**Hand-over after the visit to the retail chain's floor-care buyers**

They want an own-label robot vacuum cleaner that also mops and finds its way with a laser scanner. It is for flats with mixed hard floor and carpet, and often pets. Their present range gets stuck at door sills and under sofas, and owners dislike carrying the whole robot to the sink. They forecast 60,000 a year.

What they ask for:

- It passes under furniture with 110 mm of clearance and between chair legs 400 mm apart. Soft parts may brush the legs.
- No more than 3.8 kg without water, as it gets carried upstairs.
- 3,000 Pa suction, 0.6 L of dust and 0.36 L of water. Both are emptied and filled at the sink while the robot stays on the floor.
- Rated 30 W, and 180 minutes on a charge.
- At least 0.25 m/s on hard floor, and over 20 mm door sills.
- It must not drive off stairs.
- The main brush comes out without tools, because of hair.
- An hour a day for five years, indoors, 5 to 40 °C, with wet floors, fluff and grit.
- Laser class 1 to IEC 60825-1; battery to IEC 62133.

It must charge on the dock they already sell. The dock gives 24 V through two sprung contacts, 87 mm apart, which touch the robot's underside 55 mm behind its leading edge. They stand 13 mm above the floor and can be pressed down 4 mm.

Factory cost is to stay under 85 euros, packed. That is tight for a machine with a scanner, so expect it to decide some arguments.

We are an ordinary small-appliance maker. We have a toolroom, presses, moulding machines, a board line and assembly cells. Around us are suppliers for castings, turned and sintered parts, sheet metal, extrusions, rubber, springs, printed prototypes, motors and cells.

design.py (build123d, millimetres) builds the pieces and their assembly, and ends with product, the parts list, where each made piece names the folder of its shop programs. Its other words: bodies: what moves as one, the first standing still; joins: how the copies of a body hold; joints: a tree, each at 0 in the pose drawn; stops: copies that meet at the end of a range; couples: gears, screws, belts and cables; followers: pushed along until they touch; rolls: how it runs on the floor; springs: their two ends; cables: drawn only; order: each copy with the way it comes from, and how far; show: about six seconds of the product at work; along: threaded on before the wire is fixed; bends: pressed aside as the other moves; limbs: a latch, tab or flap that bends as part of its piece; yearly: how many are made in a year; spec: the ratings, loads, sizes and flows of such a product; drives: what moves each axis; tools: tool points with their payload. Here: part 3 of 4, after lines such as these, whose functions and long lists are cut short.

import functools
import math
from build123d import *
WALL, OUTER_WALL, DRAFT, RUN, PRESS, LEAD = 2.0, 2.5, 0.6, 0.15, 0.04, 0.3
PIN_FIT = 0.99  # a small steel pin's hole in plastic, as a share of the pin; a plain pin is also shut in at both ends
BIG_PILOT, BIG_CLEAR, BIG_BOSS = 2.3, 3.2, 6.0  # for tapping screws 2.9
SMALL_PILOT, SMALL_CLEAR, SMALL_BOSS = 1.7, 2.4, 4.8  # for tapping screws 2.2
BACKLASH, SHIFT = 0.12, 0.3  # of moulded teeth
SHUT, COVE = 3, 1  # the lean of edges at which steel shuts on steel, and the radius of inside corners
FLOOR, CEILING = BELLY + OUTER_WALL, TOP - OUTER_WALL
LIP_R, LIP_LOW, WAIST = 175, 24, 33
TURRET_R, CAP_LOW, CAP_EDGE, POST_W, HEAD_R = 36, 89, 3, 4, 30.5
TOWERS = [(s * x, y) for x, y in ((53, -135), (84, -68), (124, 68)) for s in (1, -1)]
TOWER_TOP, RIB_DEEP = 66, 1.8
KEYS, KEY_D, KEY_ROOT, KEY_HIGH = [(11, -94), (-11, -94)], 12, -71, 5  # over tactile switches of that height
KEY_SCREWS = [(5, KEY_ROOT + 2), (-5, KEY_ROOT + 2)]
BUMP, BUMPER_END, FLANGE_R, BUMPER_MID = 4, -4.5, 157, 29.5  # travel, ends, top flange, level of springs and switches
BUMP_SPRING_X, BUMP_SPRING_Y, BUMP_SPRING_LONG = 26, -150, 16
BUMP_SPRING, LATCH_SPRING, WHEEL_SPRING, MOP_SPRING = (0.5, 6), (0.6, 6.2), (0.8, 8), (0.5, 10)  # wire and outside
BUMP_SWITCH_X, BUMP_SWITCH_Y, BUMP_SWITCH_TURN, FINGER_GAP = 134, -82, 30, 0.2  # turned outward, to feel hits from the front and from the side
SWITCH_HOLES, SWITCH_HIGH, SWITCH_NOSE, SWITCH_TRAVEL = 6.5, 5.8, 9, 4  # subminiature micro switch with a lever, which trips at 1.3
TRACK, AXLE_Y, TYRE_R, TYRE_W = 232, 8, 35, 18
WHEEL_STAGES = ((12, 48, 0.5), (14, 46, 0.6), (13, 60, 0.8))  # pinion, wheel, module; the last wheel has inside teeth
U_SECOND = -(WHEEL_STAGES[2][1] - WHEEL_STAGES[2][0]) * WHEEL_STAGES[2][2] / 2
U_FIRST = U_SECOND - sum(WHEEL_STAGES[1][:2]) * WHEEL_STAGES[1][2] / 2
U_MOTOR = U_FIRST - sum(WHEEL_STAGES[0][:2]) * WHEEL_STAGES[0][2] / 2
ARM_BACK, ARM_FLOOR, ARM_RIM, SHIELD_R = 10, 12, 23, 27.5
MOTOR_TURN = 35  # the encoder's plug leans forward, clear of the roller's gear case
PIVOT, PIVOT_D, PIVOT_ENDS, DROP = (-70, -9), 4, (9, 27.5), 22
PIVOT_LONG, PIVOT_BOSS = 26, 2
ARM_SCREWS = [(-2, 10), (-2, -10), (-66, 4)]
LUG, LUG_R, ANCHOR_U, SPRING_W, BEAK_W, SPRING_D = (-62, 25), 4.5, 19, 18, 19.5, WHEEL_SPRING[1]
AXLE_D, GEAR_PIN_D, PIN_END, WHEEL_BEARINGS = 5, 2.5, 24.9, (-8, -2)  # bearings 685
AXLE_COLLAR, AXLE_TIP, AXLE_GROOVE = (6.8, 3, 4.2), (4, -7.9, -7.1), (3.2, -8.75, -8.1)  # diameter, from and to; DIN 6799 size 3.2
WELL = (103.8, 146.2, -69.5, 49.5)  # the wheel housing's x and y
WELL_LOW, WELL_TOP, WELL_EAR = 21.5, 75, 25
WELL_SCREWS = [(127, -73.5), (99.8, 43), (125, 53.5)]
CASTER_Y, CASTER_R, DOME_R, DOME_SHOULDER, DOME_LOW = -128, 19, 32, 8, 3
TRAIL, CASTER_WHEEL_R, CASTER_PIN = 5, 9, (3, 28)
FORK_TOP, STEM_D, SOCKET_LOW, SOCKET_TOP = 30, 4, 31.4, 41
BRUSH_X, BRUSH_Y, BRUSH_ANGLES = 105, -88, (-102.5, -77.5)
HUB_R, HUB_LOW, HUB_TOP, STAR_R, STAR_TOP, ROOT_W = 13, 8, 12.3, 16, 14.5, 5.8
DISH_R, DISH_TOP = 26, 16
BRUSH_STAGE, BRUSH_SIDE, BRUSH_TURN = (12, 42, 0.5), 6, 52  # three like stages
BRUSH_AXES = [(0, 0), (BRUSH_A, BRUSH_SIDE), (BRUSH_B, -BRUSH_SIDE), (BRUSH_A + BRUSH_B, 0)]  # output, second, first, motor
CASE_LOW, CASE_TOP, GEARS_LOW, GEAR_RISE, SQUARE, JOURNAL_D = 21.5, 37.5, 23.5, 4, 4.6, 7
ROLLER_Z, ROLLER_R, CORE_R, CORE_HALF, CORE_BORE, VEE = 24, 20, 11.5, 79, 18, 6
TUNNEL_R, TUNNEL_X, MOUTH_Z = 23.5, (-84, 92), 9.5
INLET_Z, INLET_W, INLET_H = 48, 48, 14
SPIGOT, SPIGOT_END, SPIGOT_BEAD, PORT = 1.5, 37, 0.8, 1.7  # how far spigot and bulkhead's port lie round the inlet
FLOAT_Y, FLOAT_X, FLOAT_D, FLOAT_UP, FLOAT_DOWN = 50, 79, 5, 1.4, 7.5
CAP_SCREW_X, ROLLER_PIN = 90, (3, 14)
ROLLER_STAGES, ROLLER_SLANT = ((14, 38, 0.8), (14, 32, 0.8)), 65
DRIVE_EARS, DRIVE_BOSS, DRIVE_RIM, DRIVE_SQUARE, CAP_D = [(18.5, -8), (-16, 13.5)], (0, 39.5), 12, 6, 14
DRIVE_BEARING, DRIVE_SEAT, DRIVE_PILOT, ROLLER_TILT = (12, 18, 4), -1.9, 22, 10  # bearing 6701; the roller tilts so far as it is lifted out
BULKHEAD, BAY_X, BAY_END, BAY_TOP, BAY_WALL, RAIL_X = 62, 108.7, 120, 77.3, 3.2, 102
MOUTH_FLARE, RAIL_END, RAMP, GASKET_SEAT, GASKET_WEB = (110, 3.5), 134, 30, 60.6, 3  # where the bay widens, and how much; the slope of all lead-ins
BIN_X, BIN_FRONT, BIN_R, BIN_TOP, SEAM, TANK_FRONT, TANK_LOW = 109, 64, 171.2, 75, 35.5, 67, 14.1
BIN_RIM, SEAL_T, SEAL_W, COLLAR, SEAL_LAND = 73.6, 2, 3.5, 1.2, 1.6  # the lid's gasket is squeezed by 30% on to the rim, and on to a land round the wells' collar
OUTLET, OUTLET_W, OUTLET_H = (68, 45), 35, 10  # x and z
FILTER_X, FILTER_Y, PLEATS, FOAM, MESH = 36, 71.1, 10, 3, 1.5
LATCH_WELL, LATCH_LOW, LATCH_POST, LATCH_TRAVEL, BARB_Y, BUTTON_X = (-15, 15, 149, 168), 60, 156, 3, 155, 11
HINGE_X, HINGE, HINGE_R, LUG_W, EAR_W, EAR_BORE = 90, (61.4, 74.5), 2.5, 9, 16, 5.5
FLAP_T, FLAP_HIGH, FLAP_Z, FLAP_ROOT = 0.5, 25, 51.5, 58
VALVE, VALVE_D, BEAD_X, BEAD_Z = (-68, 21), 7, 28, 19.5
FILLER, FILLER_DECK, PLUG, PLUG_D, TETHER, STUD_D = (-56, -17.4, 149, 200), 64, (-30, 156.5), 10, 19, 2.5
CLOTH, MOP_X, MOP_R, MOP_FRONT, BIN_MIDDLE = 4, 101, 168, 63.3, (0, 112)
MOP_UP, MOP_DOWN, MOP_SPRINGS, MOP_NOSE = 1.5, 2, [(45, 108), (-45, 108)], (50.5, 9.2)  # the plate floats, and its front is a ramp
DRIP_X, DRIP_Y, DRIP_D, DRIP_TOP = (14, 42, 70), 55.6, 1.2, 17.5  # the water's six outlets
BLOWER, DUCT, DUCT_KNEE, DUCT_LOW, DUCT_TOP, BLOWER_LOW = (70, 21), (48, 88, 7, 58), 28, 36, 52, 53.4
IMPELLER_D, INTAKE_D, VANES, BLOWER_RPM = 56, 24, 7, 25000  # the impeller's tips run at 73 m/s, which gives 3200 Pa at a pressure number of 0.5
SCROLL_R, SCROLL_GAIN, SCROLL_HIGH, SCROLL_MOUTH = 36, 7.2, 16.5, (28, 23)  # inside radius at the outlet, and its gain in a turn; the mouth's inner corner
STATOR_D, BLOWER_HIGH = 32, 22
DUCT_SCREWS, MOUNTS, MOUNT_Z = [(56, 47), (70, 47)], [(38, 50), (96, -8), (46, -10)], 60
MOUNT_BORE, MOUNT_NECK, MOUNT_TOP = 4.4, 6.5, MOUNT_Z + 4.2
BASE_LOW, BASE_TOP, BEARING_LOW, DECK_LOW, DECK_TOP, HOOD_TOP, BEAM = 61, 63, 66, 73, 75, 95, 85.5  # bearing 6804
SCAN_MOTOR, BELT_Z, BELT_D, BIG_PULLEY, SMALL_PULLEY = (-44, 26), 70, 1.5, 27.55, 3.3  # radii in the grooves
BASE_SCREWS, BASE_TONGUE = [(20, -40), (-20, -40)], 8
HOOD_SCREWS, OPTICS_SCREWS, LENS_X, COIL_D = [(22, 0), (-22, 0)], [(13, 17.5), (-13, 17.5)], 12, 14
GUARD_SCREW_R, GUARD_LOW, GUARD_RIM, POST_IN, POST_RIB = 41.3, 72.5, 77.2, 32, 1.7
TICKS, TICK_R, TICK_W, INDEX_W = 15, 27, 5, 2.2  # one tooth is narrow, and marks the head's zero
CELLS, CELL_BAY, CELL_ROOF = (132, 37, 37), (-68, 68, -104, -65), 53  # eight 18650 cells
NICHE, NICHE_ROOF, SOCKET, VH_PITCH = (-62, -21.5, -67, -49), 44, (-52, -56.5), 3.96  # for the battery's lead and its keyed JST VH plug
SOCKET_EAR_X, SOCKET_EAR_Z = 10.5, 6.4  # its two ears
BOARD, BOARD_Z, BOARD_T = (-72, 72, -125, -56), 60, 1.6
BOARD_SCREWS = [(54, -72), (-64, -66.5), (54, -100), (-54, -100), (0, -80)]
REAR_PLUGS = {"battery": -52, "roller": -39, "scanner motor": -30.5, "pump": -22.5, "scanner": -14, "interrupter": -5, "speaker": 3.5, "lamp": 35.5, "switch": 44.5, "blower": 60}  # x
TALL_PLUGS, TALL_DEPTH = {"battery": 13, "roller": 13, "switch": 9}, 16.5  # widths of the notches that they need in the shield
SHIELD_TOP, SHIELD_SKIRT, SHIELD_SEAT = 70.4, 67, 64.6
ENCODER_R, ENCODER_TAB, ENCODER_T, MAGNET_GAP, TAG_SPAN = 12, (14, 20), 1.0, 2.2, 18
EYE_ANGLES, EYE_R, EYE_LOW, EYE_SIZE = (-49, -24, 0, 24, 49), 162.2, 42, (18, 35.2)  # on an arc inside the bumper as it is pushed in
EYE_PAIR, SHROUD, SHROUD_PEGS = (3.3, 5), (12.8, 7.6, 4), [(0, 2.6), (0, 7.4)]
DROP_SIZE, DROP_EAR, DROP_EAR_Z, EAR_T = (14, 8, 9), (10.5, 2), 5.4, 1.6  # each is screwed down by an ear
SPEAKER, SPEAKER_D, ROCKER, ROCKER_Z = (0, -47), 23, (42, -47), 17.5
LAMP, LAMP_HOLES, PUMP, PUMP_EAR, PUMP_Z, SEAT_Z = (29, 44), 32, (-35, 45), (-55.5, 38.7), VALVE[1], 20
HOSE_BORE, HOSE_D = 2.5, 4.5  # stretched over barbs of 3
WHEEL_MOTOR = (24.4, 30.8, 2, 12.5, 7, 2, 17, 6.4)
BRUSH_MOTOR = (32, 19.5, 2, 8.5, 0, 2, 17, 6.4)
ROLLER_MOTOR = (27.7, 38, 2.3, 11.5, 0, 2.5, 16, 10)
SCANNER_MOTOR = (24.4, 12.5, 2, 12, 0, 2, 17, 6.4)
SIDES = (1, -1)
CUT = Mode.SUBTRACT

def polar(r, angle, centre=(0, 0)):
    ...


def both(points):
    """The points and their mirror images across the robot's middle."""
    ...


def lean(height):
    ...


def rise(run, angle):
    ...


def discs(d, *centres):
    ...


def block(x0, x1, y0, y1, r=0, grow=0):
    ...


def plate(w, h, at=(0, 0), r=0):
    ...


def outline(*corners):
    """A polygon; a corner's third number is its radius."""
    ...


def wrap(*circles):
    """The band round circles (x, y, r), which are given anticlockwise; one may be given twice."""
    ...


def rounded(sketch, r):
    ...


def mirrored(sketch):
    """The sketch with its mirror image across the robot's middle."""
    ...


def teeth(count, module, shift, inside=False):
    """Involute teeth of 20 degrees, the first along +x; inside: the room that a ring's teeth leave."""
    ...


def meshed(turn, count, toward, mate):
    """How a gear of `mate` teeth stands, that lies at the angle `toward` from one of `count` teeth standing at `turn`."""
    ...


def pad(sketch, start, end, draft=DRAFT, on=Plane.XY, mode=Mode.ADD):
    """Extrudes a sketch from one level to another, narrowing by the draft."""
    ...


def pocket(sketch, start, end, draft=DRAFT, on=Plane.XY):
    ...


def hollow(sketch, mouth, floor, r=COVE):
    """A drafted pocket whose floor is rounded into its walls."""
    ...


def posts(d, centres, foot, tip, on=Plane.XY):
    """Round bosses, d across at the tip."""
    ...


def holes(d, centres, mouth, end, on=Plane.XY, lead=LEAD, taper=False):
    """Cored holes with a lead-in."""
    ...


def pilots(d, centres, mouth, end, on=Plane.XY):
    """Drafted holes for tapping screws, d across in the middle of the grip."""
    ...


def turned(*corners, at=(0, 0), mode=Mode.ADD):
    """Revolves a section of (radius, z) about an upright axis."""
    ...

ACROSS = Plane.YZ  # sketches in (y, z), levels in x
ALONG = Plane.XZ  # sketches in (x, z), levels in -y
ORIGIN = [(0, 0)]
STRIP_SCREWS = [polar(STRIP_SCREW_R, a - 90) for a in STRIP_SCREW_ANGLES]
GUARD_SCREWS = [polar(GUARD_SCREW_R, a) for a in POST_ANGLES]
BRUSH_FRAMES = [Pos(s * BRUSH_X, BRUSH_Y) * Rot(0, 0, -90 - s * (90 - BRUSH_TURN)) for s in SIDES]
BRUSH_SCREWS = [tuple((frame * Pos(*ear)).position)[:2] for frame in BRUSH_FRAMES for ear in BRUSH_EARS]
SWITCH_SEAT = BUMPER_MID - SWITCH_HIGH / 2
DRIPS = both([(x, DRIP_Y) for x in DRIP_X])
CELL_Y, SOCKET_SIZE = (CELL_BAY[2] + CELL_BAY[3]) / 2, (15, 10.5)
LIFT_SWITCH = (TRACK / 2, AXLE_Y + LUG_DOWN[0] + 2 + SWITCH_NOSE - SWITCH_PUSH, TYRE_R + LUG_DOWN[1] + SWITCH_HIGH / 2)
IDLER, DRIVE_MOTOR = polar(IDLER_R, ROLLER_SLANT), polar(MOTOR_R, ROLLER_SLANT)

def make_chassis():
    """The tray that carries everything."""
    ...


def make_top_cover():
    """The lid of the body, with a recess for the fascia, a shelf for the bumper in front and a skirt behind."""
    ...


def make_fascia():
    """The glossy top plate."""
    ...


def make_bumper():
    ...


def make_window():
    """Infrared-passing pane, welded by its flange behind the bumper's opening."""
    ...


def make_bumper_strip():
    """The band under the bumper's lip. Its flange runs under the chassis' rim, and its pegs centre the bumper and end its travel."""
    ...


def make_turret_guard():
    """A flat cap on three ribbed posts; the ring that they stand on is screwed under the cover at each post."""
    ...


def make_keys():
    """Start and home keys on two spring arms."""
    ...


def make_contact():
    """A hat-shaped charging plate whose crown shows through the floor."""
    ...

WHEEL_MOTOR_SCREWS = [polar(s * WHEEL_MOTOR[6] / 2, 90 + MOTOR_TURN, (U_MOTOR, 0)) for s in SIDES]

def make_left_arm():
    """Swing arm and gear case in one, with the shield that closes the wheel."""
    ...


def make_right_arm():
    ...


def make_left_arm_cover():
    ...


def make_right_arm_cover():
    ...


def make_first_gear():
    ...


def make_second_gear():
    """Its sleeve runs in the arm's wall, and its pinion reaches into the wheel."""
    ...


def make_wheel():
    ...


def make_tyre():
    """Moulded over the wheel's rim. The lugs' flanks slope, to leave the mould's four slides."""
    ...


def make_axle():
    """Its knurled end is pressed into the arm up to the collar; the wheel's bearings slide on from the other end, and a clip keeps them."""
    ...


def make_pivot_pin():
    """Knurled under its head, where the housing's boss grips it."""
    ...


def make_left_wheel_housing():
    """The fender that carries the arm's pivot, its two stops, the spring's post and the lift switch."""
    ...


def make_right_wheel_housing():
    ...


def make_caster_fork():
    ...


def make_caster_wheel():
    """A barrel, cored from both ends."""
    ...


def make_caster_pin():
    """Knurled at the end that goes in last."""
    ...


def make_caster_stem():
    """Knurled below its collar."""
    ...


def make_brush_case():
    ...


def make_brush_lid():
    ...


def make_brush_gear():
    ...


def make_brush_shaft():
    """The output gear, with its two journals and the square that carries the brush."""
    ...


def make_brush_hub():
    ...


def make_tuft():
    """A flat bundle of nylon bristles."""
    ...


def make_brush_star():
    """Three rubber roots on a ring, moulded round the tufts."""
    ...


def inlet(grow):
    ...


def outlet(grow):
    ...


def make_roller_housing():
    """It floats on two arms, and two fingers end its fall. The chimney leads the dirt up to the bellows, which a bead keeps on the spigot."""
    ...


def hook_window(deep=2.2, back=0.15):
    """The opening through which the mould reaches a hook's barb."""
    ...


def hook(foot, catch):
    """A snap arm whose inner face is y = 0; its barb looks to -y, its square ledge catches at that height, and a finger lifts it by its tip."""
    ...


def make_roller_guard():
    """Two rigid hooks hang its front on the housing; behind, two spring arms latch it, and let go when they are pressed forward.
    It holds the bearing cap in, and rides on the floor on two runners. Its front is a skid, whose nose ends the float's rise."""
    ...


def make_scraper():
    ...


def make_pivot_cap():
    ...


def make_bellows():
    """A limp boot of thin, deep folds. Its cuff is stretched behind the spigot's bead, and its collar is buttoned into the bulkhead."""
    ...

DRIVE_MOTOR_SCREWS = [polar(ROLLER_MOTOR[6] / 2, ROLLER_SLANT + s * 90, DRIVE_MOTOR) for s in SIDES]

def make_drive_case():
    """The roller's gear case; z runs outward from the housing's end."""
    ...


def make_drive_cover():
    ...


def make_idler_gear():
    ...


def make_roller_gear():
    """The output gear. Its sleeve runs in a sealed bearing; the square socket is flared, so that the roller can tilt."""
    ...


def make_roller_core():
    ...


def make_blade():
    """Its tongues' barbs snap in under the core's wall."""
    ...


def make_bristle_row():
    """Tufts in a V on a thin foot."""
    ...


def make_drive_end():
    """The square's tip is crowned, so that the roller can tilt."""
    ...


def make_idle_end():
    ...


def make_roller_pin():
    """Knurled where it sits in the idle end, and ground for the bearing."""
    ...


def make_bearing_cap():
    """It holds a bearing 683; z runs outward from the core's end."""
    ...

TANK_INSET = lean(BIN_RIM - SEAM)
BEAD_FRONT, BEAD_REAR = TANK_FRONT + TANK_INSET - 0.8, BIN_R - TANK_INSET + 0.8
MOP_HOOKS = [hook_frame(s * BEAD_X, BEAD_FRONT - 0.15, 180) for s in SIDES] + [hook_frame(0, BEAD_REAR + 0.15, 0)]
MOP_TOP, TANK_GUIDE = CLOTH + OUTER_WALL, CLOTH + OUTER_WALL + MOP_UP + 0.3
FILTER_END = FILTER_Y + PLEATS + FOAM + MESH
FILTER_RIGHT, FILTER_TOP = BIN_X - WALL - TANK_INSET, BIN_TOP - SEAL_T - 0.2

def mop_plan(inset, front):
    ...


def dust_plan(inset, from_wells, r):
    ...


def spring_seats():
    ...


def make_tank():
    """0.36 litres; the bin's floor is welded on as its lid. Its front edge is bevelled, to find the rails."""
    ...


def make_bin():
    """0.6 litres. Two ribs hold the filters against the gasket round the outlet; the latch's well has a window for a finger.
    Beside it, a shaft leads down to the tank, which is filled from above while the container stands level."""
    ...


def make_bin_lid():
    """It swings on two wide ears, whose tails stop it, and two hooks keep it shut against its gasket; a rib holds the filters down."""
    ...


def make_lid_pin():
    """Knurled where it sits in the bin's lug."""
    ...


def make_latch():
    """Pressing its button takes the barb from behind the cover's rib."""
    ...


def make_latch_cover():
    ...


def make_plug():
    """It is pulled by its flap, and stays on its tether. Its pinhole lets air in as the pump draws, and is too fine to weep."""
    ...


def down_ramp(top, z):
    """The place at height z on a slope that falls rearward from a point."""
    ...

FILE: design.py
def make_mop_plate():
    """It floats under the tank on two springs, between its ribs and its hooks. Sills pass under its ramp, and the water runs down over it, through six slots into the cloth."""
    high, crest, heel = TANK_LOW - MOP_UP, (MOP_NOSE[0] + 2.8, MOP_NOSE[1] + 0.6), MOP_FRONT - 0.2
    section = outline(MOP_NOSE, down_ramp(MOP_NOSE, 2.5), (heel, 2.5), (heel, CLOTH), (200, CLOTH), (200, MOP_TOP), down_ramp(crest, MOP_TOP), crest, (MOP_NOSE[0], crest[1]))
    chute = outline(down_ramp(crest, MOP_TOP), (heel, crest[1] - rise(heel - crest[0], RAMP)), (heel, CLOTH), (heel + 3.5, CLOTH), (heel + 3.5, MOP_TOP))
    with BuildPart() as mop:
        for end in (crest[1], 2.5):
            pad(mop_plan(0, MOP_NOSE[0]), MOP_TOP, end)
        pad(section, -BIN_X, BIN_X, 0, ACROSS, Mode.INTERSECT)
        for x, _ in DRIPS:
            pocket(chute, x - 6, x + 6, 0, ACROSS)
        pad(block(-12, 12, MOP_R - 4.5, BEAD_REAR + 2.6, 1.5), CLOTH, MOP_TOP, 0)
        pad(mop_plan(0.2, TANK_FRONT + 2), MOP_TOP, high)
        hollow(mop_plan(2.1, TANK_FRONT + 2), high, MOP_TOP)
        pad(Sketch([block(x - 0.8, x + 0.8, TANK_FRONT + 9, math.sqrt(MOP_R ** 2 - x * x) - 9).face() for x in (-60, -20, 20, 60)]), MOP_TOP, high)
        pad(spring_seats(), MOP_TOP, MOP_TOP + 2, 0)
        pocket(Sketch([(frame * hook_window()).face() for frame in MOP_HOOKS]), MOP_TOP, CLOTH, 0)
        add([frame * hook(MOP_TOP, BEAD_Z + MOP_DOWN) for frame in MOP_HOOKS])
    return mop.part


def make_drip_rail():
    """A channel, welded on the chassis' floor over the six outlets; the elbow stands on its branch."""
    way = lambda half: block(-DRIP_X[-1] - 4.5, DRIP_X[-1] + 4.5, DRIP_Y, DRIP_Y, half - 0.05, half) + block(0, 0, PUMP[1], DRIP_Y, half - 0.05, half)
    with BuildPart() as rail:
        pad(way(3), FLOOR, DRIP_TOP)
        posts(6.4, [(0, PUMP[1])], FLOOR, DRIP_TOP + 1)
        pocket(way(1.3), FLOOR, DRIP_TOP - 1.5)
        holes(4.1, [(0, PUMP[1])], DRIP_TOP + 1, DRIP_TOP - 1.5)
    return rail.part


def cloth_plan():
    return mop_plan(0, MOP_FRONT)


def make_cloth():
    with BuildPart() as cloth:
        pad(cloth_plan(), 0, CLOTH, 0)
    return cloth.part


FILTER_SIZE = (FILTER_RIGHT - FILTER_X - 0.2, FILTER_TOP - SEAM - WALL)


def make_pleated_filter():
    w, h = FILTER_SIZE
    folds = [(-w / 2 + 1 + k * (w - 2) / 24, 1 + (k % 2) * (PLEATS - 3)) for k in range(25)]
    with BuildPart() as cassette:
        pad(plate(w, h, r=1.5) - plate(w - 4, h - 4), 0, PLEATS, 0)
        pad(outline(*folds, *((x, z + 1) for x, z in folds[::-1])), -h / 2 + 1, h / 2 - 1, 0, ALONG)
    return cassette.part


def make_mesh():
    w, h = FILTER_SIZE
    with BuildPart() as mesh:
        pad(plate(w, h, r=1.5), 0, MESH, 0)
        pocket(mirrored(block(1, w / 2 - 3, -h / 2 + 3, h / 2 - 3)), 0, MESH - 0.3, 0)
    return mesh.part


# Pieces cut from sheet on steel-rule dies: outline and thickness
def filter_foam():
    return plate(*FILTER_SIZE, r=1), FOAM


def blower_gasket():
    return block(*DUCT, 4, 1.5) - block(*DUCT, 1, -2.5), 2


def port_gasket(port, grow):
    """Of soft foam, 15 kPa at a third's squeeze: the pair pushes the container out with about 11 N."""
    ring = port(grow + GASKET_WEB) - port(grow)
    return Pos(-ring.bounding_box().center()) * ring, 6


def outlet_gasket():
    return port_gasket(outlet, PORT)


def inlet_gasket():
    return port_gasket(inlet, PORT + 1.1)


def inlet_flap():
    """Glued along its top inside the bin; the air lifts it, and it falls shut behind the dirt."""
    return plate(INLET_W + 5, FLAP_HIGH, r=2), FLAP_T


def filter_gasket():
    return plate(*FILTER_SIZE, r=2) - plate(FILTER_SIZE[0] - 7, FILTER_SIZE[1] - 7, r=1), 7


def lid_gasket():
    """Of soft foam, glued under the lid outside its lip; it pushes the lid up with about 15 N."""
    ring = lambda inset, r: dust_plan(inset, COLLAR + inset, r)
    return ring(0.4, 3) - ring(0.4 + SEAL_W, 1.5), SEAL_T


def battery_pad():
    return plate(84, 28, r=3), 2


def felt_ring():
    return discs(JOURNAL_D + 7) - discs(JOURNAL_D), 2


def die_cut(sketch, thickness):
    with BuildPart() as piece:
        pad(sketch, 0, thickness, 0)
    return piece.part


def make_filter_foam():
    return die_cut(*filter_foam())


def make_blower_gasket():
    return die_cut(*blower_gasket())


def make_outlet_gasket():
    return die_cut(*outlet_gasket())


def make_inlet_gasket():
    return die_cut(*inlet_gasket())


def make_inlet_flap():
    return die_cut(*inlet_flap())


def make_filter_gasket():
    return die_cut(*filter_gasket())


def make_lid_gasket():
    return die_cut(*lid_gasket())


def make_battery_pad():
    return die_cut(*battery_pad())


def make_felt_ring():
    return die_cut(*felt_ring())


# ---------------------------------------------------------------- Blower
def make_duct():
    """A tray from the bulkhead's port to the blower's eye; its sloping end clears the roller housing."""
    low = DUCT_TOP - 1.5
    side = lambda inset: outline((DUCT[2] - 1, DUCT_TOP), (DUCT[2] - 1, DUCT_TOP - 0.5 + inset * 0.2), (DUCT[2] + 2 * inset, low + inset * 0.2),
                                 (DUCT_KNEE + inset / 2, DUCT_LOW + inset), (DUCT[3] + 1, DUCT_LOW + inset), (DUCT[3] + 1, DUCT_TOP))
    ears = [wrap((*m, 3.6), (*BLOWER, 12)) for m in MOUNTS]
    with BuildPart() as duct:
        pad(block(*DUCT, 3), low, DUCT_LOW)
        pad(side(0), DUCT[0], DUCT[1], 0, ACROSS, Mode.INTERSECT)
        pad(block(*DUCT[:3], DUCT[3] - 1, 4, 2) + ears[0] + ears[1] + ears[2], low, DUCT_TOP, 0)
        pad(outlet(SPIGOT), -DUCT[3] + 1, -BULKHEAD, on=ALONG)
        with BuildPart(mode=CUT):
            pad(block(*DUCT, 1, -WALL), DUCT_TOP, DUCT_LOW)
            pad(side(WALL), DUCT[0], DUCT[1], 0, ACROSS, Mode.INTERSECT)
        pocket(outlet(0), -BULKHEAD, -DUCT[3] + 3, on=ALONG)
        posts(BIG_BOSS, MOUNTS, DUCT_TOP, MOUNT_Z)
        posts(MOUNT_BORE, MOUNTS, MOUNT_Z, MOUNT_TOP)  # the screws seat on these, not on the rubber
        pilots(SMALL_PILOT, MOUNTS, MOUNT_TOP, MOUNT_Z - 4)
        holes(BIG_CLEAR, DUCT_SCREWS, DUCT_LOW + WALL, DUCT_LOW, lead=0)
    return duct.part


def scroll(grow, mouth):
    """A spiral that widens clockwise, as the impeller turns, from its tongue to an outlet toward +x."""
    at = lambda back: polar(SCROLL_R + grow - SCROLL_GAIN * back / 360, 90 + back)
    with BuildSketch() as spiral:
        with BuildLine():
            for back in range(0, 360, 90):
                ThreePointArc(at(back), at(back + 45), at(back + 90))
            Line(at(360), at(0))
        make_face()
        add(block(0, mouth, SCROLL_MOUTH[1] - grow, SCROLL_R + grow))
    return spiral.sketch


def make_blower():
    """Scroll, stator and driver of the bought blower."""
    low, top, wall = BLOWER_LOW, BLOWER_LOW + SCROLL_HIGH, 1.5
    mounts = [(x - BLOWER[0], y - BLOWER[1]) for x, y in MOUNTS]
    with BuildPart() as blower:
        pad(scroll(wall, SCROLL_MOUTH[0]), low, top, 0)
        pad(Pos(-BLOWER[0], -BLOWER[1]) * block(*DUCT[:3], DUCT[3] - 1, 4, 2), low, low + wall, 0)
        for m in mounts:
            pad(wrap((*m, 5), (0, 0, 12)), MOUNT_Z + 1.5, MOUNT_Z + 3, 0)
        pocket(scroll(0, SCROLL_MOUTH[0] + 1), low + wall, top - wall, 0)
        pad(discs(STATOR_D), top, low + BLOWER_HIGH, 0)
        holes(INTAKE_D, ORIGIN, low, low + wall, lead=0)
        holes(3.1, ORIGIN, top - wall, low + BLOWER_HIGH - 1, lead=0)
        holes(MOUNT_NECK, mounts, MOUNT_Z + 3, MOUNT_Z + 1.5, lead=0)
    return blower.part


def make_impeller():
    """Shrouded, with vanes swept back from its clockwise turn."""
    low, heel, tip = BLOWER_LOW + 2, INTAKE_D / 2 + 2, IMPELLER_D / 2 - 0.6
    with BuildSketch() as vanes:
        with PolarLocations(0, VANES):
            SlotArc(Edge.make_three_point_arc(polar(heel, 0), polar((heel + tip) / 2, 25), polar(tip, 42)), 1)
    with BuildPart() as impeller:
        pad(discs(IMPELLER_D) - discs(INTAKE_D), low, low + 1, 0)
        pad(vanes.sketch, low + 1, low + 10.5, 0)
        pad(discs(IMPELLER_D), low + 10.5, low + 12, 0)
        pad(discs(3), low + 8, BLOWER_LOW + BLOWER_HIGH - 1.5, 0)
    return impeller.part


def make_grommet():
    with BuildPart() as grommet:
        bore, neck = MOUNT_BORE / 2, MOUNT_NECK / 2
        turned((bore, 0), (neck + 1.2, 0), (neck + 1.2, 1.5), (neck, 1.5), (neck, 3), (neck + 1.2, 3), (neck + 1.2, 4.5), (bore, 4.5))
    return grommet.part


SCAN_MOTOR_SCREWS = [polar(SCANNER_MOTOR[6] / 2, 60 + 180 * k, SCAN_MOTOR) for k in range(2)]
TICK_SENSOR = (0, -TICK_R)

def make_scanner_base():
    """It stands on two posts of the chassis, with its tongue in the bulkhead."""
    tail = BULKHEAD - BAY_WALL
    plan = wrap((0, 0, 34), (*SCAN_MOTOR, 13)) + block(-14, 14, 0, tail, 2) + block(-BASE_TONGUE, BASE_TONGUE, 0, GASKET_SEAT + 0.8, 1)
    for ear in BASE_SCREWS:
        plan += wrap((*ear, 3.6), (0, 0, 14))
    with BuildPart() as base:
        pad(plan, BASE_LOW, BASE_TOP, 0)
        pad(mirrored(block(10, 11.4, 11, tail - 0.5)), BASE_TOP, BASE_TOP + 1.4, 0)
        pad(discs(23), BASE_TOP, BEARING_LOW)
        turned((0, BEARING_LOW), (9.98, BEARING_LOW), (9.98 - lean(6), DECK_LOW - 1), (9.6, DECK_LOW - 0.5), (0, DECK_LOW - 0.5))  # bearing 6804, bonded
        pocket(discs(17.5), BASE_LOW, BEARING_LOW - 1.5)
        pocket(discs(COIL_D - 2), BEARING_LOW - 1.5, DECK_LOW)
        holes(COIL_D + 0.2, ORIGIN, DECK_LOW - 0.5, DECK_LOW - 4.5, taper=True)
        pocket(plate(5.1, 8.1, TICK_SENSOR), BASE_TOP, BASE_LOW, 0)
        holes(SCANNER_MOTOR[7] + RUN, [SCAN_MOTOR], BASE_LOW, BASE_TOP)
        holes(2.2, SCAN_MOTOR_SCREWS, BASE_TOP, BASE_LOW, lead=0)
        holes(SMALL_CLEAR, BASE_SCREWS, BASE_LOW, BASE_TOP, lead=0)
    return base.part


def groove(r):
    return [(r + 1.5, BELT_Z - 1.6), (r, BELT_Z - 0.5), (r, BELT_Z + 0.5), (r + 1.5, BELT_Z + 1.6)]


def make_turntable():
    """Deck, belt groove, bearing seat and the teeth that the interrupter counts."""
    low, r = BELT_Z - 2.7, BIG_PULLEY
    with BuildPart() as table:
        turned((14, DECK_TOP), (HEAD_R, DECK_TOP), (HEAD_R, DECK_LOW), (r + 1.5, DECK_LOW), *groove(r)[::-1], (r + 1.5, low),
               (r - 1.5, low), (r - 1.6, DECK_LOW, COVE), (18.1, DECK_LOW, COVE), (18, BEARING_LOW), (14, BEARING_LOW))
        holes(32.2, ORIGIN, BEARING_LOW, DECK_LOW, taper=True)  # bearing 6804, bonded
        pad(Sketch([(Rot(0, 0, 360 / TICKS * k) * plate(1.3, TICK_W if k else INDEX_W, (TICK_R, 0))).face() for k in range(TICKS)]), low, low - 2.6)
        pad(discs(2 * HEAD_R - 3.5) - discs(2 * HEAD_R - 5.9), DECK_TOP, DECK_TOP + 1.5, 2)
        holes(SMALL_CLEAR, HOOD_SCREWS + OPTICS_SCREWS, DECK_LOW, DECK_TOP, lead=0)
    return table.part


def make_hood():
    with BuildPart() as hood:
        r = HEAD_R - lean(HOOD_TOP - DECK_TOP)
        turned((0, HOOD_TOP), (r, HOOD_TOP, 2), (HEAD_R, DECK_TOP), (HEAD_R - 1.6, DECK_TOP), (r - 1.6, HOOD_TOP - 1.6, 0.6), (0, HOOD_TOP - 1.6))
        posts(SMALL_BOSS, HOOD_SCREWS, HOOD_TOP - 1, DECK_TOP)
        pilots(SMALL_PILOT, HOOD_SCREWS, DECK_TOP, HOOD_TOP - 3)
        holes(7.5, both([(LENS_X, BEAM)]), -HEAD_R - 1, -20, ALONG, 0)  # laser and camera look out here
    return hood.part


def make_pulley():
    r = SMALL_PULLEY
    with BuildPart() as pulley:
        turned((0, BELT_Z - 4), (r - 0.5, BELT_Z - 4), (r - 0.5, BELT_Z - 2.5), (r + 1.5, BELT_Z - 2.5), *groove(r), (r + 1.5, BELT_Z + 2.5), (0, BELT_Z + 2.5))
        holes(SCANNER_MOTOR[2] * PIN_FIT, ORIGIN, BELT_Z - 4, BELT_Z + 2.5)  # the shaft's knurl bites into it
    return pulley.part


def make_belt():
    path = wrap((0, 0, BIG_PULLEY + BELT_D / 2), (*SCAN_MOTOR, SMALL_PULLEY + BELT_D / 2)).wire()
    with BuildPart() as belt:
        with BuildSketch(Plane(path @ 0, z_dir=path % 0)):
            Circle(BELT_D / 2)
        sweep(path=path)
    return belt.part


def make_optics():
    """Laser, line camera and their board in one holder."""
    with BuildPart() as optics:
        pad(block(-17, 17, -10, 20.5, 2), DECK_TOP, DECK_TOP + 6, 0)
        pad(block(-17, 17, 2, 14, 1), DECK_TOP + 6, BEAM + 5, 0)
        pad(discs(7, *both([(LENS_X, BEAM)])), -14, -23.5, 0, ALONG)
        holes(COIL_D + 0.1, ORIGIN, DECK_TOP, DECK_TOP + 2, lead=0)
        holes(SMALL_PILOT, OPTICS_SCREWS, DECK_TOP, DECK_TOP + 5.3, lead=0)
    return optics.part


def make_coil():
    with BuildPart() as coil:
        turned((0, 0), (COIL_D / 2, 0), (COIL_D / 2, 4), (3.5, 4), (3.5, 1), (1.5, 1), (1.5, 3.5, 1), (0, 3.5))
    return coil.part


def make_interrupter():
    with BuildPart() as fork:
        pad(plate(5, 8), BASE_LOW - 1, BELT_Z - 3.2, 0)
        pocket(plate(5, 3), BELT_Z - 3.2, BASE_TOP + 1, 0)
    return fork.part


# ---------------------------------------------------------------- Boards
def main_plan():
    return block(*BOARD, 3)


def make_main_board():
    with BuildPart() as board:
        pad(main_plan(), 0, BOARD_T, 0)
        holes(2.4, BOARD_SCREWS, BOARD_T, 0, lead=0)
    return board.part


def make_board_shield():
    """A translucent lid that keeps dust and water off the main board; the plugs enter under its skirt."""
    seat = BOARD_Z + BOARD_T
    with BuildPart() as shield:
        pad(block(*BOARD, 5, 2.2), SHIELD_SKIRT, SHIELD_TOP)
        pocket(block(*BOARD, 3, 0.3), SHIELD_SKIRT, SHIELD_TOP - 1.8)
        posts(7.6, BOARD_SCREWS, SHIELD_TOP - 1, seat)
        pocket(discs(4.8, *BOARD_SCREWS), SHIELD_TOP, SHIELD_SEAT)
        holes(SMALL_CLEAR, BOARD_SCREWS, SHIELD_SEAT, seat, lead=0)
        holes(5.6, KEYS, SHIELD_TOP, SHIELD_TOP - 1.8)
        for name, wide in TALL_PLUGS.items():
            pocket(plate(wide, 2 * TALL_DEPTH, (REAR_PLUGS[name], BOARD[3])), SHIELD_TOP, SHIELD_SKIRT, 0)
    return shield.part


def encoder_plan():
    return rounded(discs(2 * ENCODER_R) + block(-ENCODER_TAB[0] / 2, ENCODER_TAB[0] / 2, 0, ENCODER_TAB[1]), 1)


def make_encoder_board():
    with BuildPart() as board:
        pad(encoder_plan(), 0, ENCODER_T, 0)
        holes(4, ORIGIN, ENCODER_T, 0, lead=0)
        holes(1.8, both([(TAG_SPAN / 2, 0)]), ENCODER_T, 0, lead=0)
    return board.part


def eye_plan():
    return block(-EYE_SIZE[0] / 2, EYE_SIZE[0] / 2, 0, EYE_SIZE[1])


def make_infrared_board():
    with BuildPart() as board:
        pad(eye_plan(), 0, BOARD_T, 0)
        holes(1.6, SHROUD_PEGS, BOARD_T, 0, lead=0)
    return board.part


def make_shroud():
    """A black hood with a room each for emitter and phototransistor; its slits are too narrow for them to meet in the window's reflection."""
    (wide, high, deep), pair = SHROUD, both([EYE_PAIR])
    with BuildPart() as shroud:
        pad(plate(wide, high, (0, EYE_PAIR[1]), 1), 0, deep)
        pad(discs(1.5, *SHROUD_PEGS), 0, -BOARD_T, 0)
        pocket(Sketch([plate(4.2, high - 2, at).face() for at in pair]), 0, deep - 1.6)
        pocket(Sketch([plate(1.4, 3, at).face() for at in pair]), deep - 1.6, deep, 0)
    return shroud.part


# ---------------------------------------------------------------- Bought parts
def make_motor(d, length, shaft, ahead, behind, screw, spacing, pilot):
    """The can with its magnets and tags; its face is z = 0 and the shaft points to +z."""
    with BuildPart() as can:
        turned((0, -length), (d / 2, -length, 0.6), (d / 2, 0, 0.8), (pilot / 2, 0), (pilot / 2, 1.5), (0, 1.5))
        pocket(discs(d - 7), -4, -length + 2.5, 0)
        holes(shaft + 0.05, ORIGIN, 1.5, -length if behind else -length + 0.8, lead=0)
        holes(screw, [(0, s * spacing / 2) for s in SIDES], 0, -3.5, lead=0)
        pad(discs(1.7, *both([(TAG_SPAN / 2, 0)])), -length, -length - 2.5, 0)
    return can.part


def make_rotor(d, length, shaft, ahead, behind, *mounting):
    with BuildPart() as rotor:
        pad(discs(shaft), ahead, -length - behind if behind else -length + 1, 0)
        pad(discs(d - 8), -4.2, -length + 2.7, 0)
    return rotor.part


def make_pinion(count, module, bore, wide):
    with BuildPart() as pinion:
        pad(teeth(count, module, SHIFT), 0, wide, 0)
        holes(bore - 0.02, ORIGIN, 0, wide, lead=0.15)
    return pinion.part


def make_ring(bore, outside, high):
    """A bearing's ring, or a magnet."""
    with BuildPart() as ring:
        pad(discs(outside) - discs(bore), 0, high, 0)
    return ring.part


def make_spring(wire, outside, length):
    return make_ring(outside - 2 * wire, outside, length)


def pin_section(d, length):
    return [(0, 0), (0.4 * d, 0), (d / 2, d / 10), (d / 2, length - d / 10), (0.4 * d, length), (0, length)]


def make_pin(d, length):
    with BuildPart() as pin:
        turned(*pin_section(d, length))
    return pin.part


def make_screw(d, length, head, high, point=True):
    """A pan-head screw with a cross recess."""
    tip = [(d / 2, -length + 0.8 * d), (d / 10, -length)] if point else [(d / 2, -length + 0.25), (d / 2 - 0.25, -length)]
    with BuildPart() as screw:
        turned((0, high), (head / 3, high), (head / 2, high * 0.55), (head / 2, 0), (d / 2, 0), *tip, (0, -length))
        pocket(plate(d, d / 4) + plate(d / 4, d), high, high * 0.35, 0)
    return screw.part


def make_clip():
    with BuildPart() as clip:
        pad(discs(7) - discs(3.2) - block(0, 4, -1.35, 1.35), 0, 0.6, 0)
    return clip.part


def make_switch():
    """It lies on z = 0 with its two holes on the x axis, and its plunger points to -y."""
    with BuildPart() as switch:
        pad(block(-6.4, 6.4, -4.5, 2), 0, SWITCH_HIGH, 0)
        holes(2.3, both([(SWITCH_HOLES / 2, 0)]), 0, SWITCH_HIGH, lead=0)
        pocket(plate(3.1, 3.1, (0, SWITCH_HIGH / 2)), 4.5, -1.5, 0, ALONG)
    return switch.part


def make_plunger():
    with BuildPart() as plunger:
        pad(plate(3, 3, (0, SWITCH_HIGH / 2)), SWITCH_TRAVEL - 1.5, SWITCH_NOSE, 0, ALONG)
    return plunger.part


def make_rocker():
    with BuildPart() as rocker:
        pad(plate(21, 15), 0, 2, 0)
        pad(plate(19, 12.7), 0, -11, 0)
        pad(mirrored(plate(0.8, 4.8, (3.5, 0))), -11, -17.1, 0)
        pad(outline((-8.3, 2), (8.3, 2), (8.3, 5.1), (0, 3.1), (-8.3, 3.1)), -5, 5, 0, ALONG)
    return rocker.part


def make_battery():
    with BuildPart() as pack:
        pad(plate(*CELLS[1:], r=9), -CELLS[0] / 2, CELLS[0] / 2, 0, ACROSS)
    return pack.part


def plug_section():
    """Of a three-way JST VH plug, with its key."""
    return plate(3 * VH_PITCH, 6.5) + plate(VH_PITCH, 2, (0, 3.5))


def make_battery_socket():
    """Its mouth looks down into the niche, and its ears are screwed to the roof."""
    with BuildPart() as socket:
        pad(plate(SOCKET_SIZE[0] - 0.2, SOCKET_SIZE[1] - 0.2), -4, 8, 0)
        pad(plate(2 * SOCKET_EAR_X + 5, 5, r=2.4), SOCKET_EAR_Z, SOCKET_EAR_Z + EAR_T, 0)
        holes(SMALL_CLEAR, both([(SOCKET_EAR_X, 0)]), SOCKET_EAR_Z + EAR_T, SOCKET_EAR_Z, lead=0)
        pocket(plug_section(), -4, 2, 0)
    return socket.part


def make_battery_plug():
    with BuildPart() as plug:
        pad(plug_section(), 2, -12, 0)
    return plug.part


def make_drop_sensor():
    with BuildPart() as sensor:
        pad(plate(*DROP_SIZE[:2]), 0, DROP_SIZE[2], 0)
        pad(discs(3, (3.5, 0), (-3.5, 0)), 0, -1.5, 0)
        pad(wrap((*DROP_EAR, 2.4), (4, 1, 3)), DROP_EAR_Z, DROP_EAR_Z + EAR_T, 0)
        holes(SMALL_CLEAR, [DROP_EAR], DROP_EAR_Z + EAR_T, DROP_EAR_Z, lead=0)
    return sensor.part


def make_speaker():
    with BuildPart() as speaker:
        turned((SPEAKER_D / 2, 0), (SPEAKER_D / 2, 3), (6, 4), (6, 6.5), (0, 6.5), (0, 1.5), (SPEAKER_D / 2 - 2, 0))
    return speaker.part


def make_lamp():
    with BuildPart() as lamp:
        pad(plate(LAMP_HOLES + 6, 11, r=2), 0, 1.6, 0)
        pad(plate(21, 7, r=1), 0, -6.5, 0)
        holes(SMALL_CLEAR, both([(LAMP_HOLES / 2, 0)]), 1.6, 0, lead=0)
    return lamp.part


def make_pump():
    """It lies along x, with a barb at each end and an ear to screw it down."""
    ear = (PUMP_EAR[0] - PUMP[0], PUMP_EAR[1] - PUMP[1])
    with BuildPart() as pump:
        pad(plate(14, 2 * (PUMP_Z - FLOOR), (0, PUMP_Z), 3), -16, 16, 0, ACROSS)
        pad(discs(3, (0, PUMP_Z)), -21, 21, 0, ACROSS)
        pad(wrap((*ear, 2.8), (-12, ear[1] + 1, 1.8)), SEAT_Z, SEAT_Z + 1.6, 0)
        holes(1.8, [(0, PUMP_Z)], -21, 21, ACROSS, 0)
        holes(SMALL_CLEAR, [ear], SEAT_Z + 1.6, SEAT_Z, lead=0)
    return pump.part


def make_probe():
    """The barbed fitting in the bulkhead; its probe opens the tank's valve."""
    with BuildPart() as probe:
        turned((0.9, -7), (1.5, -7), (1.5, -3), (2.5, -3), (2.5, 0), (3.5, 0), (3.5, 1), (2, 1), (2, 8), (1.3, 9), (0.9, 9))
    return probe.part


def make_suction_hose():
    """From the probe's barb round to the pump's."""
    with BuildPart() as hose:
        with BuildLine(Plane.XY.offset(PUMP_Z)) as way:
            FilletPolyline((VALVE[0], BULKHEAD - 3.5), (VALVE[0], PUMP[1]), (PUMP[0] - 16.5, PUMP[1]), radius=9)
        with BuildSketch(Plane(way.line @ 0, z_dir=way.line % 0)):
            add(discs(HOSE_D) - discs(HOSE_BORE))
        sweep(path=way.line)
    return hose.part


def make_valve():
    r = VALVE_D / 2
    with BuildPart() as valve:
        turned((1.75, -1), (r + 1, -1), (r + 1, 0), (r + 0.2, 0), (r + 0.2, WALL + 0.15), (r + 0.8, WALL + 0.15), (r + 0.8, WALL + 0.8), (r - 0.4, 4.5), (1.75, 4.5))
    return valve.part


def make_elbow():
    with BuildPart() as elbow:
        pad(discs(4), DRIP_TOP - 1.5, DRIP_TOP + 1, 0)
        pad(discs(5.5), DRIP_TOP + 1, PUMP_Z + 2.5, 0)
        pad(discs(3, (0, PUMP_Z)), 0, -7, 0, ACROSS)
        holes(1.8, ORIGIN, DRIP_TOP - 1.5, PUMP_Z + 1, lead=0)
        holes(1.6, [(0, PUMP_Z)], -7, 0, ACROSS, 0)
    return elbow.part


# ---------------------------------------------------------------- Where the pieces sit
FLIP = Rot(180, 0, 0)
HOME = Location()
FACING_REAR, FACING_FRONT = Rot(-90, 0, 0), Rot(90, 0, 0)  # a piece's z along +y, along -y
FACING_LEFT = Rot(0, 90, 0)  # along +x
WHEEL_FRAMES = {s: Plane((s * TRACK / 2, AXLE_Y, TYRE_R), x_dir=(0, 1, 0), z_dir=(s, 0, 0)).location for s in SIDES}
DRIVE_FRAME = Plane((TUNNEL_X[0], 0, ROLLER_Z), x_dir=(0, -1, 0), z_dir=(-1, 0, 0)).location
CASTER_FRAME = Pos(0, CASTER_Y)
CORE_ENDS = {s: Pos(s * CORE_HALF, 0, ROLLER_Z) * Rot(0, 90 * s, 0) for s in SIDES}
MOTOR_TAIL = ARM_BACK - WHEEL_MOTOR[1]
WHEEL_SPRING_LONG = ANCHOR_U - LUG[0] + SMALL_BOSS  # its hooks bear on the posts' far sides
BIN_SEAT = SEAM + WALL
LATCH_SPRING_LONG = BIN_TOP - WALL - BIN_SEAT
MOP_SPRING_LONG = TANK_LOW - MOP_TOP
FLAP_FRAME = Pos(0, BIN_FRONT + WALL + lean(BIN_RIM - FLAP_Z), FLAP_Z) * Rot(DRAFT, 0, 0) * FACING_REAR


def on_arm(s, u, v, w, turn=0):
    return WHEEL_FRAMES[s] * Pos(u, s * v, w) * Rot(0, 0, turn)


def on_motor(s, w):
    return on_arm(s, U_MOTOR, 0, w, s * MOTOR_TURN)


def on_brush(k, at, z, turn=0):
    return BRUSH_FRAMES[k] * Pos(*at, z) * Rot(0, 0, turn)


def on_drive(at, w, turn=0):
    return DRIVE_FRAME * Pos(*at, w) * Rot(0, 0, turn)


def in_filter(y):
    return Pos((FILTER_X + FILTER_RIGHT) / 2, y, BIN_SEAT + FILTER_SIZE[1] / 2) * FACING_REAR


def brush_frame(k, turn=0):
    return Pos(SIDES[k] * BRUSH_X, BRUSH_Y) * Rot(0, 0, BRUSH_ANGLES[k] + turn)


def brush_turns(k):
    """How the four shafts of a brush drive stand, from the output to the motor."""
    turns = [BRUSH_ANGLES[k] + 90 + SIDES[k] * (90 - BRUSH_TURN)]
    for a, b in zip(BRUSH_AXES, BRUSH_AXES[1:]):
        turns.append(meshed(turns[-1], BRUSH_STAGE[1], math.degrees(math.atan2(b[1] - a[1], b[0] - a[0])), BRUSH_STAGE[0]))
    return turns


FIRST_TURN = meshed(180, WHEEL_STAGES[1][1], 180, WHEEL_STAGES[1][0])
PINION_TURN = meshed(FIRST_TURN, WHEEL_STAGES[0][1], 180, WHEEL_STAGES[0][0])
IDLER_TURN = meshed(0, ROLLER_STAGES[1][1], ROLLER_SLANT, ROLLER_STAGES[1][0])
DRIVE_TURN = meshed(IDLER_TURN, ROLLER_STAGES[0][1], ROLLER_SLANT, ROLLER_STAGES[0][0])
SWITCH_FRAMES = [Pos(s * BUMP_SWITCH_X, BUMP_SWITCH_Y, SWITCH_SEAT) * Rot(0, 0, s * BUMP_SWITCH_TURN) for s in SIDES] + [Pos(s * LIFT_SWITCH[0], *LIFT_SWITCH[1:]) * Rot(0, 180, 0) for s in SIDES]

if __name__ == "__main__":
    screw_22x6, screw_22x9, screw_22x12 = (make_screw(2.2, length, 4.2, 1.83) for length in (6.5, 9.5, 12))
    screw_29x9, screw_29x13 = make_screw(2.9, 9.5, 5.5, 2.41), make_screw(2.9, 13, 5.5, 2.41)
    screw_m2, screw_m25, flange_screw = make_screw(2, 4, 4, 1.6, False), make_screw(2.5, 5, 5, 2.1, False), make_screw(2.2, 6.5, 7, 1.5)
    wheel, tyre, axle, first_gear, second_gear = make_wheel(), make_tyre(), make_axle(), make_first_gear(), make_second_gear()
    wheel_motor, wheel_rotor, pinion = make_motor(*WHEEL_MOTOR), make_rotor(*WHEEL_MOTOR), make_pinion(WHEEL_STAGES[0][0], WHEEL_STAGES[0][2], WHEEL_MOTOR[2], 4.5)
    brush_motor, brush_rotor, brush_gear, brush_shaft = make_motor(*BRUSH_MOTOR), make_rotor(*BRUSH_MOTOR), make_brush_gear(), make_brush_shaft()
    brush_cup, brush_lid, hub, star, tuft, felt = make_brush_case(), make_brush_lid(), make_brush_hub(), make_brush_star(), make_tuft(), make_felt_ring()
    encoder, magnet, eye, sensor, contact = make_encoder_board(), make_ring(WHEEL_MOTOR[2] + PRESS, 12, 2.5), make_infrared_board(), make_drop_sensor(), make_contact()
    switch, plunger, rubber, bristles, cap, grommet, coil = make_switch(), make_plunger(), make_blade(), make_bristle_row(), make_pivot_cap(), make_grommet(), make_coil()
    wheel_spring, bumper_spring, mop_spring = make_spring(*WHEEL_SPRING, WHEEL_SPRING_LONG), make_spring(*BUMP_SPRING, BUMP_SPRING_LONG), make_spring(*MOP_SPRING, MOP_SPRING_LONG)
    clip, lid_pin, shroud = make_clip(), make_lid_pin(), make_shroud()
    inner_685, outer_685 = make_ring(5, 6.9, 5), make_ring(7.3, 11, 5)
    long_pin, short_pin, pivot_pin, brush_pin = make_pin(GEAR_PIN_D, 22), make_pin(GEAR_PIN_D, 14), make_pivot_pin(), make_pin(2, 18)
    pair = (0, 1)

    assembly = Compound(children=[
        HOME * make_chassis(),  # Chassis-1
        HOME * make_top_cover(),  # Top cover-1
        HOME * make_fascia(),  # Fascia-1
        *[Pos(*at, TOWER_TOP - WALL) * FLIP * screw_29x13 for at in TOWERS],  # Cover screw
        HOME * make_turret_guard(),  # Turret guard-1
        *[Pos(*at, GUARD_LOW) * FLIP * screw_22x6 for at in GUARD_SCREWS],  # Guard screw
        HOME * make_keys(),  # Keys-1
        *[Pos(*at, GUARD_LOW) * FLIP * screw_22x6 for at in KEY_SCREWS],  # Key screw
        HOME * make_bumper(),  # Bumper-1
        HOME * make_window(),  # Window-1
        HOME * make_bumper_strip(),  # Bumper strip-1
        *[Pos(*at, LIP_LOW - WALL) * FLIP * screw_22x6 for at in STRIP_SCREWS],  # Strip screw
        *[Pos(s * BUMP_SPRING_X, BUMP_SPRING_Y, BUMPER_MID) * FACING_FRONT * bumper_spring for s in SIDES],  # Bumper spring
        *[frame * switch for frame in SWITCH_FRAMES],  # Switch
        *[frame * plunger for frame in SWITCH_FRAMES],  # Plunger
        *[frame * Pos(s * SWITCH_HOLES / 2, 0, SWITCH_HIGH) * screw_22x12 for frame, s in zip(SWITCH_FRAMES, SIDES * 2)],  # Switch screw
        HOME * make_left_wheel_housing(),  # Left wheel housing-1
        HOME * make_right_wheel_housing(),  # Right wheel housing-1
        *[Pos(s * x, y, WELL_EAR) * screw_29x9 for s in SIDES for x, y in WELL_SCREWS],  # Housing screw
        WHEEL_FRAMES[1] * make_left_arm(),  # Left arm-1
        WHEEL_FRAMES[-1] * make_right_arm(),  # Right arm-1
        WHEEL_FRAMES[1] * make_left_arm_cover(),  # Left arm cover-1
        WHEEL_FRAMES[-1] * make_right_arm_cover(),  # Right arm cover-1
        *[on_arm(s, *at, ARM_RIM + WALL) * screw_22x9 for s in SIDES for at in ARM_SCREWS],  # Arm screw
        *[on_arm(s, *PIVOT, WELL[1] + PIVOT_BOSS - TRACK / 2 - PIVOT_LONG) * pivot_pin for s in SIDES],  # Pivot pin
        *[on_motor(s, ARM_BACK) * wheel_motor for s in SIDES],  # Wheel motor
        *[on_arm(s, U_MOTOR, 0, ARM_BACK) * wheel_rotor for s in SIDES],  # Wheel rotor
        *[on_arm(s, *at, ARM_FLOOR) * screw_m2 for s in SIDES for at in WHEEL_MOTOR_SCREWS],  # Wheel motor screw
        *[on_arm(s, U_MOTOR, 0, 17.8, PINION_TURN) * pinion for s in SIDES],  # Wheel pinion
        *[on_motor(s, MOTOR_TAIL) * Rot(0, 0, 90 + 90 * s) * FLIP * encoder for s in SIDES],  # Encoder board
        *[on_arm(s, U_MOTOR, 0, MOTOR_TAIL - ENCODER_T - MAGNET_GAP) * FLIP * magnet for s in SIDES],  # Encoder magnet
        *[on_arm(s, U_FIRST, 0, 0, FIRST_TURN) * first_gear for s in SIDES],  # First gear
        *[on_arm(s, U_SECOND, 0, 0, 180) * second_gear for s in SIDES],  # Second gear
        *[on_arm(s, U_FIRST, 0, PIN_END - 14) * short_pin for s in SIDES],  # First gear pin
        *[on_arm(s, U_SECOND, 0, PIN_END - 22) * long_pin for s in SIDES],  # Second gear pin
        *[WHEEL_FRAMES[s] * wheel for s in SIDES],  # Wheel
        *[WHEEL_FRAMES[s] * tyre for s in SIDES],  # Tyre
        *[WHEEL_FRAMES[s] * axle for s in SIDES],  # Axle
        *[on_arm(s, 0, 0, AXLE_GROOVE[1] + 0.02) * clip for s in SIDES],  # Wheel clip
        *[on_arm(s, 0, 0, w) * inner_685 for s in SIDES for w in WHEEL_BEARINGS],  # Wheel bearing inner
        *[on_arm(s, 0, 0, w) * outer_685 for s in SIDES for w in WHEEL_BEARINGS],  # Wheel bearing outer
        *[Pos(s * (TRACK / 2 + SPRING_W), AXLE_Y + LUG[0] - SMALL_BOSS / 2, TYRE_R + LUG[1]) * FACING_REAR * wheel_spring for s in SIDES],  # Wheel spring
        *[Pos(s * (TRACK / 2 + SPRING_W), AXLE_Y + ANCHOR_U, TYRE_R + LUG[1] - SPRING_D / 2 - 0.3) * FLIP * flange_screw for s in SIDES],  # Anchor screw
        CASTER_FRAME * make_caster_fork(),  # Caster fork-1
        CASTER_FRAME * make_caster_stem(),  # Caster stem-1
        CASTER_FRAME * Pos(0, 0, SOCKET_TOP + 0.2) * clip,  # Caster clip-1
        CASTER_FRAME * Pos(0, TRAIL, CASTER_WHEEL_R) * FACING_LEFT * make_caster_wheel(),  # Caster wheel-1
        CASTER_FRAME * Pos(-CASTER_PIN[1] / 2, TRAIL, CASTER_WHEEL_R) * FACING_LEFT * make_caster_pin(),  # Caster pin-1
        *[frame * brush_cup for frame in BRUSH_FRAMES],  # Brush case
        *[frame * brush_lid for frame in BRUSH_FRAMES],  # Brush lid
        *[Pos(*at, CASE_TOP + WALL) * screw_29x13 for at in BRUSH_SCREWS],  # Brush case screw
        *[on_brush(k, BRUSH_AXES[3], CASE_TOP + WALL) * FLIP * brush_motor for k in pair],  # Brush motor
        *[on_brush(k, BRUSH_AXES[3], CASE_TOP + WALL) * FLIP * brush_rotor for k in pair],  # Brush rotor
        *[on_brush(k, (BRUSH_AXES[3][0], t * BRUSH_MOTOR[6] / 2), CASE_TOP) * FLIP * screw_m2 for k in pair for t in SIDES],  # Brush motor screw
        *[on_brush(k, BRUSH_AXES[3], GEARS_LOW + 7.7, brush_turns(k)[3]) * pinion for k in pair],  # Brush pinion
        *[on_brush(k, BRUSH_AXES[n], GEARS_LOW + (n - 1) * GEAR_RISE, brush_turns(k)[n]) * brush_gear for k in pair for n in (1, 2)],  # Brush gear
        *[on_brush(k, BRUSH_AXES[n], CASE_LOW - 1) * brush_pin for k in pair for n in (1, 2)],  # Brush pin
        *[brush_frame(k) * brush_shaft for k in pair],  # Brush shaft
        *[brush_frame(k) * Pos(0, 0, DISH_TOP + WALL - 0.2) * felt for k in pair],  # Felt ring
        *[brush_frame(k) * hub for k in pair],  # Brush hub
        *[brush_frame(k) * star for k in pair],  # Brush star
        *[brush_frame(k, 120 * n) * tuft for k in pair for n in range(3)],  # Tuft
        *[brush_frame(k) * Pos(0, 0, HUB_TOP - 2) * FLIP * screw_22x9 for k in pair],  # Hub screw
        HOME * make_roller_housing(),  # Roller housing-1
        HOME * make_roller_guard(),  # Roller guard-1
        HOME * make_scraper(),  # Scraper-1
        HOME * make_bellows(),  # Bellows-1
        *[Pos(s * FLOAT_X, FLOAT_Y, ROLLER_Z) * Rot(0, 0, 90 - 90 * s) * cap for s in SIDES],  # Pivot cap
        *[Pos(s * CAP_SCREW_X, FLOAT_Y, ROLLER_Z + 2.5) * screw_29x9 for s in SIDES],  # Cap screw
        DRIVE_FRAME * make_drive_case(),  # Drive case-1
        DRIVE_FRAME * make_drive_cover(),  # Drive cover-1
        *[on_drive(at, DRIVE_RIM + WALL) * screw_22x9 for at in DRIVE_EARS],  # Drive screw
        on_drive(DRIVE_BOSS, DRIVE_RIM + WALL) * screw_22x6,  # Drive cover screw-1
        on_drive(DRIVE_MOTOR, 0, ROLLER_SLANT) * make_motor(*ROLLER_MOTOR),  # Roller motor-1
        on_drive(DRIVE_MOTOR, 0) * make_rotor(*ROLLER_MOTOR),  # Roller rotor-1
        *[on_drive(at, WALL) * screw_m25 for at in DRIVE_MOTOR_SCREWS],  # Roller motor screw
        on_drive(DRIVE_MOTOR, 6.5, DRIVE_TURN) * make_pinion(ROLLER_STAGES[0][0], ROLLER_STAGES[0][2], ROLLER_MOTOR[2], 4.7),  # Roller pinion-1
        on_drive(IDLER, 0, IDLER_TURN) * make_idler_gear(),  # Idler gear-1
        on_drive(IDLER, 0) * make_pin(3, 14),  # Idler pin-1
        DRIVE_FRAME * make_roller_gear(),  # Roller gear-1
        on_drive((0, 0), DRIVE_SEAT) * make_ring(DRIVE_BEARING[0], 14.8, DRIVE_BEARING[2]),  # Drive bearing inner-1
        on_drive((0, 0), DRIVE_SEAT) * make_ring(15.2, *DRIVE_BEARING[1:]),  # Drive bearing outer-1
        Pos(0, 0, ROLLER_Z) * make_roller_core(),  # Roller core-1
        *[Pos(0, 0, ROLLER_Z) * Rot(a, 0, 0) * rubber for a in (0, 180)],  # Blade
        *[Pos(0, 0, ROLLER_Z) * Rot(a, 0, 0) * bristles for a in (0, 180)],  # Bristle row
        CORE_ENDS[-1] * make_drive_end(),  # Drive end-1
        CORE_ENDS[1] * make_idle_end(),  # Idle end-1

        CORE_ENDS[1] * Pos(0, 0, -4.5) * make_roller_pin(),  # Roller pin-1
        CORE_ENDS[1] * make_bearing_cap(),  # Bearing cap-1
        CORE_ENDS[1] * Pos(0, 0, 6) * make_ring(3, 4.3, 3),  # Roller bearing inner-1
        CORE_ENDS[1] * Pos(0, 0, 6) * make_ring(4.7, 7, 3),  # Roller bearing outer-1
        HOME * make_duct(),  # Duct-1
        *[Pos(*at, DUCT_LOW + WALL) * screw_29x9 for at in DUCT_SCREWS],  # Duct screw
        Pos(0, 0, DUCT_TOP - 0.3) * make_blower_gasket(),  # Blower gasket-1
        Pos(*BLOWER) * make_blower(),  # Blower-1
        Pos(*BLOWER) * make_impeller(),  # Impeller-1
        *[Pos(*at, MOUNT_Z) * grommet for at in MOUNTS],  # Rubber mount
        *[Pos(*at, MOUNT_TOP) * flange_screw for at in MOUNTS],  # Blower screw
        Pos(OUTLET[0], GASKET_SEAT - 1.15, OUTLET[1]) * FACING_REAR * make_outlet_gasket(),  # Outlet gasket-1
        Pos(0, GASKET_SEAT - 1.15, INLET_Z) * FACING_REAR * make_inlet_gasket(),  # Inlet gasket-1
        HOME * make_tank(),  # Tank-1
        HOME * make_bin(),  # Bin-1
        HOME * make_bin_lid(),  # Bin lid-1
        Pos(0, 0, BIN_TOP - SEAL_T) * make_lid_gasket(),  # Lid gasket-1
        *[Pos(s * (HINGE_X + LUG_W), *HINGE) * Rot(0, -90 * s, 0) * lid_pin for s in SIDES],  # Lid pin
        FLAP_FRAME * make_inlet_flap(),  # Inlet flap-1
        HOME * make_latch(),  # Latch-1
        HOME * make_latch_cover(),  # Latch cover-1
        Pos(0, LATCH_POST, BIN_SEAT) * make_spring(*LATCH_SPRING, LATCH_SPRING_LONG),  # Latch spring-1
        in_filter(BIN_FRONT + 1.15) * make_filter_gasket(),  # Filter gasket-1
        in_filter(FILTER_Y) * make_pleated_filter(),  # Pleated filter-1
        in_filter(FILTER_Y + PLEATS) * make_filter_foam(),  # Filter foam-1
        in_filter(FILTER_END - MESH) * make_mesh(),  # Mesh-1
        Pos(*PLUG, FILLER_DECK) * make_plug(),  # Fill plug-1
        Pos(VALVE[0], TANK_FRONT + TANK_INSET + 0.1, VALVE[1]) * FACING_REAR * make_valve(),  # Tank valve-1
        HOME * make_mop_plate(),  # Mop plate-1
        HOME * make_cloth(),  # Mop cloth-1
        *[Pos(*at, MOP_TOP) * mop_spring for at in MOP_SPRINGS],  # Mop spring
        Pos(VALVE[0], BULKHEAD - 0.05, VALVE[1]) * FACING_REAR * make_probe(),  # Water probe-1
        Pos(*PUMP) * make_pump(),  # Pump-1
        Pos(*PUMP_EAR, SEAT_Z + 1.6) * screw_22x6,  # Pump screw-1
        HOME * make_drip_rail(),  # Drip rail-1
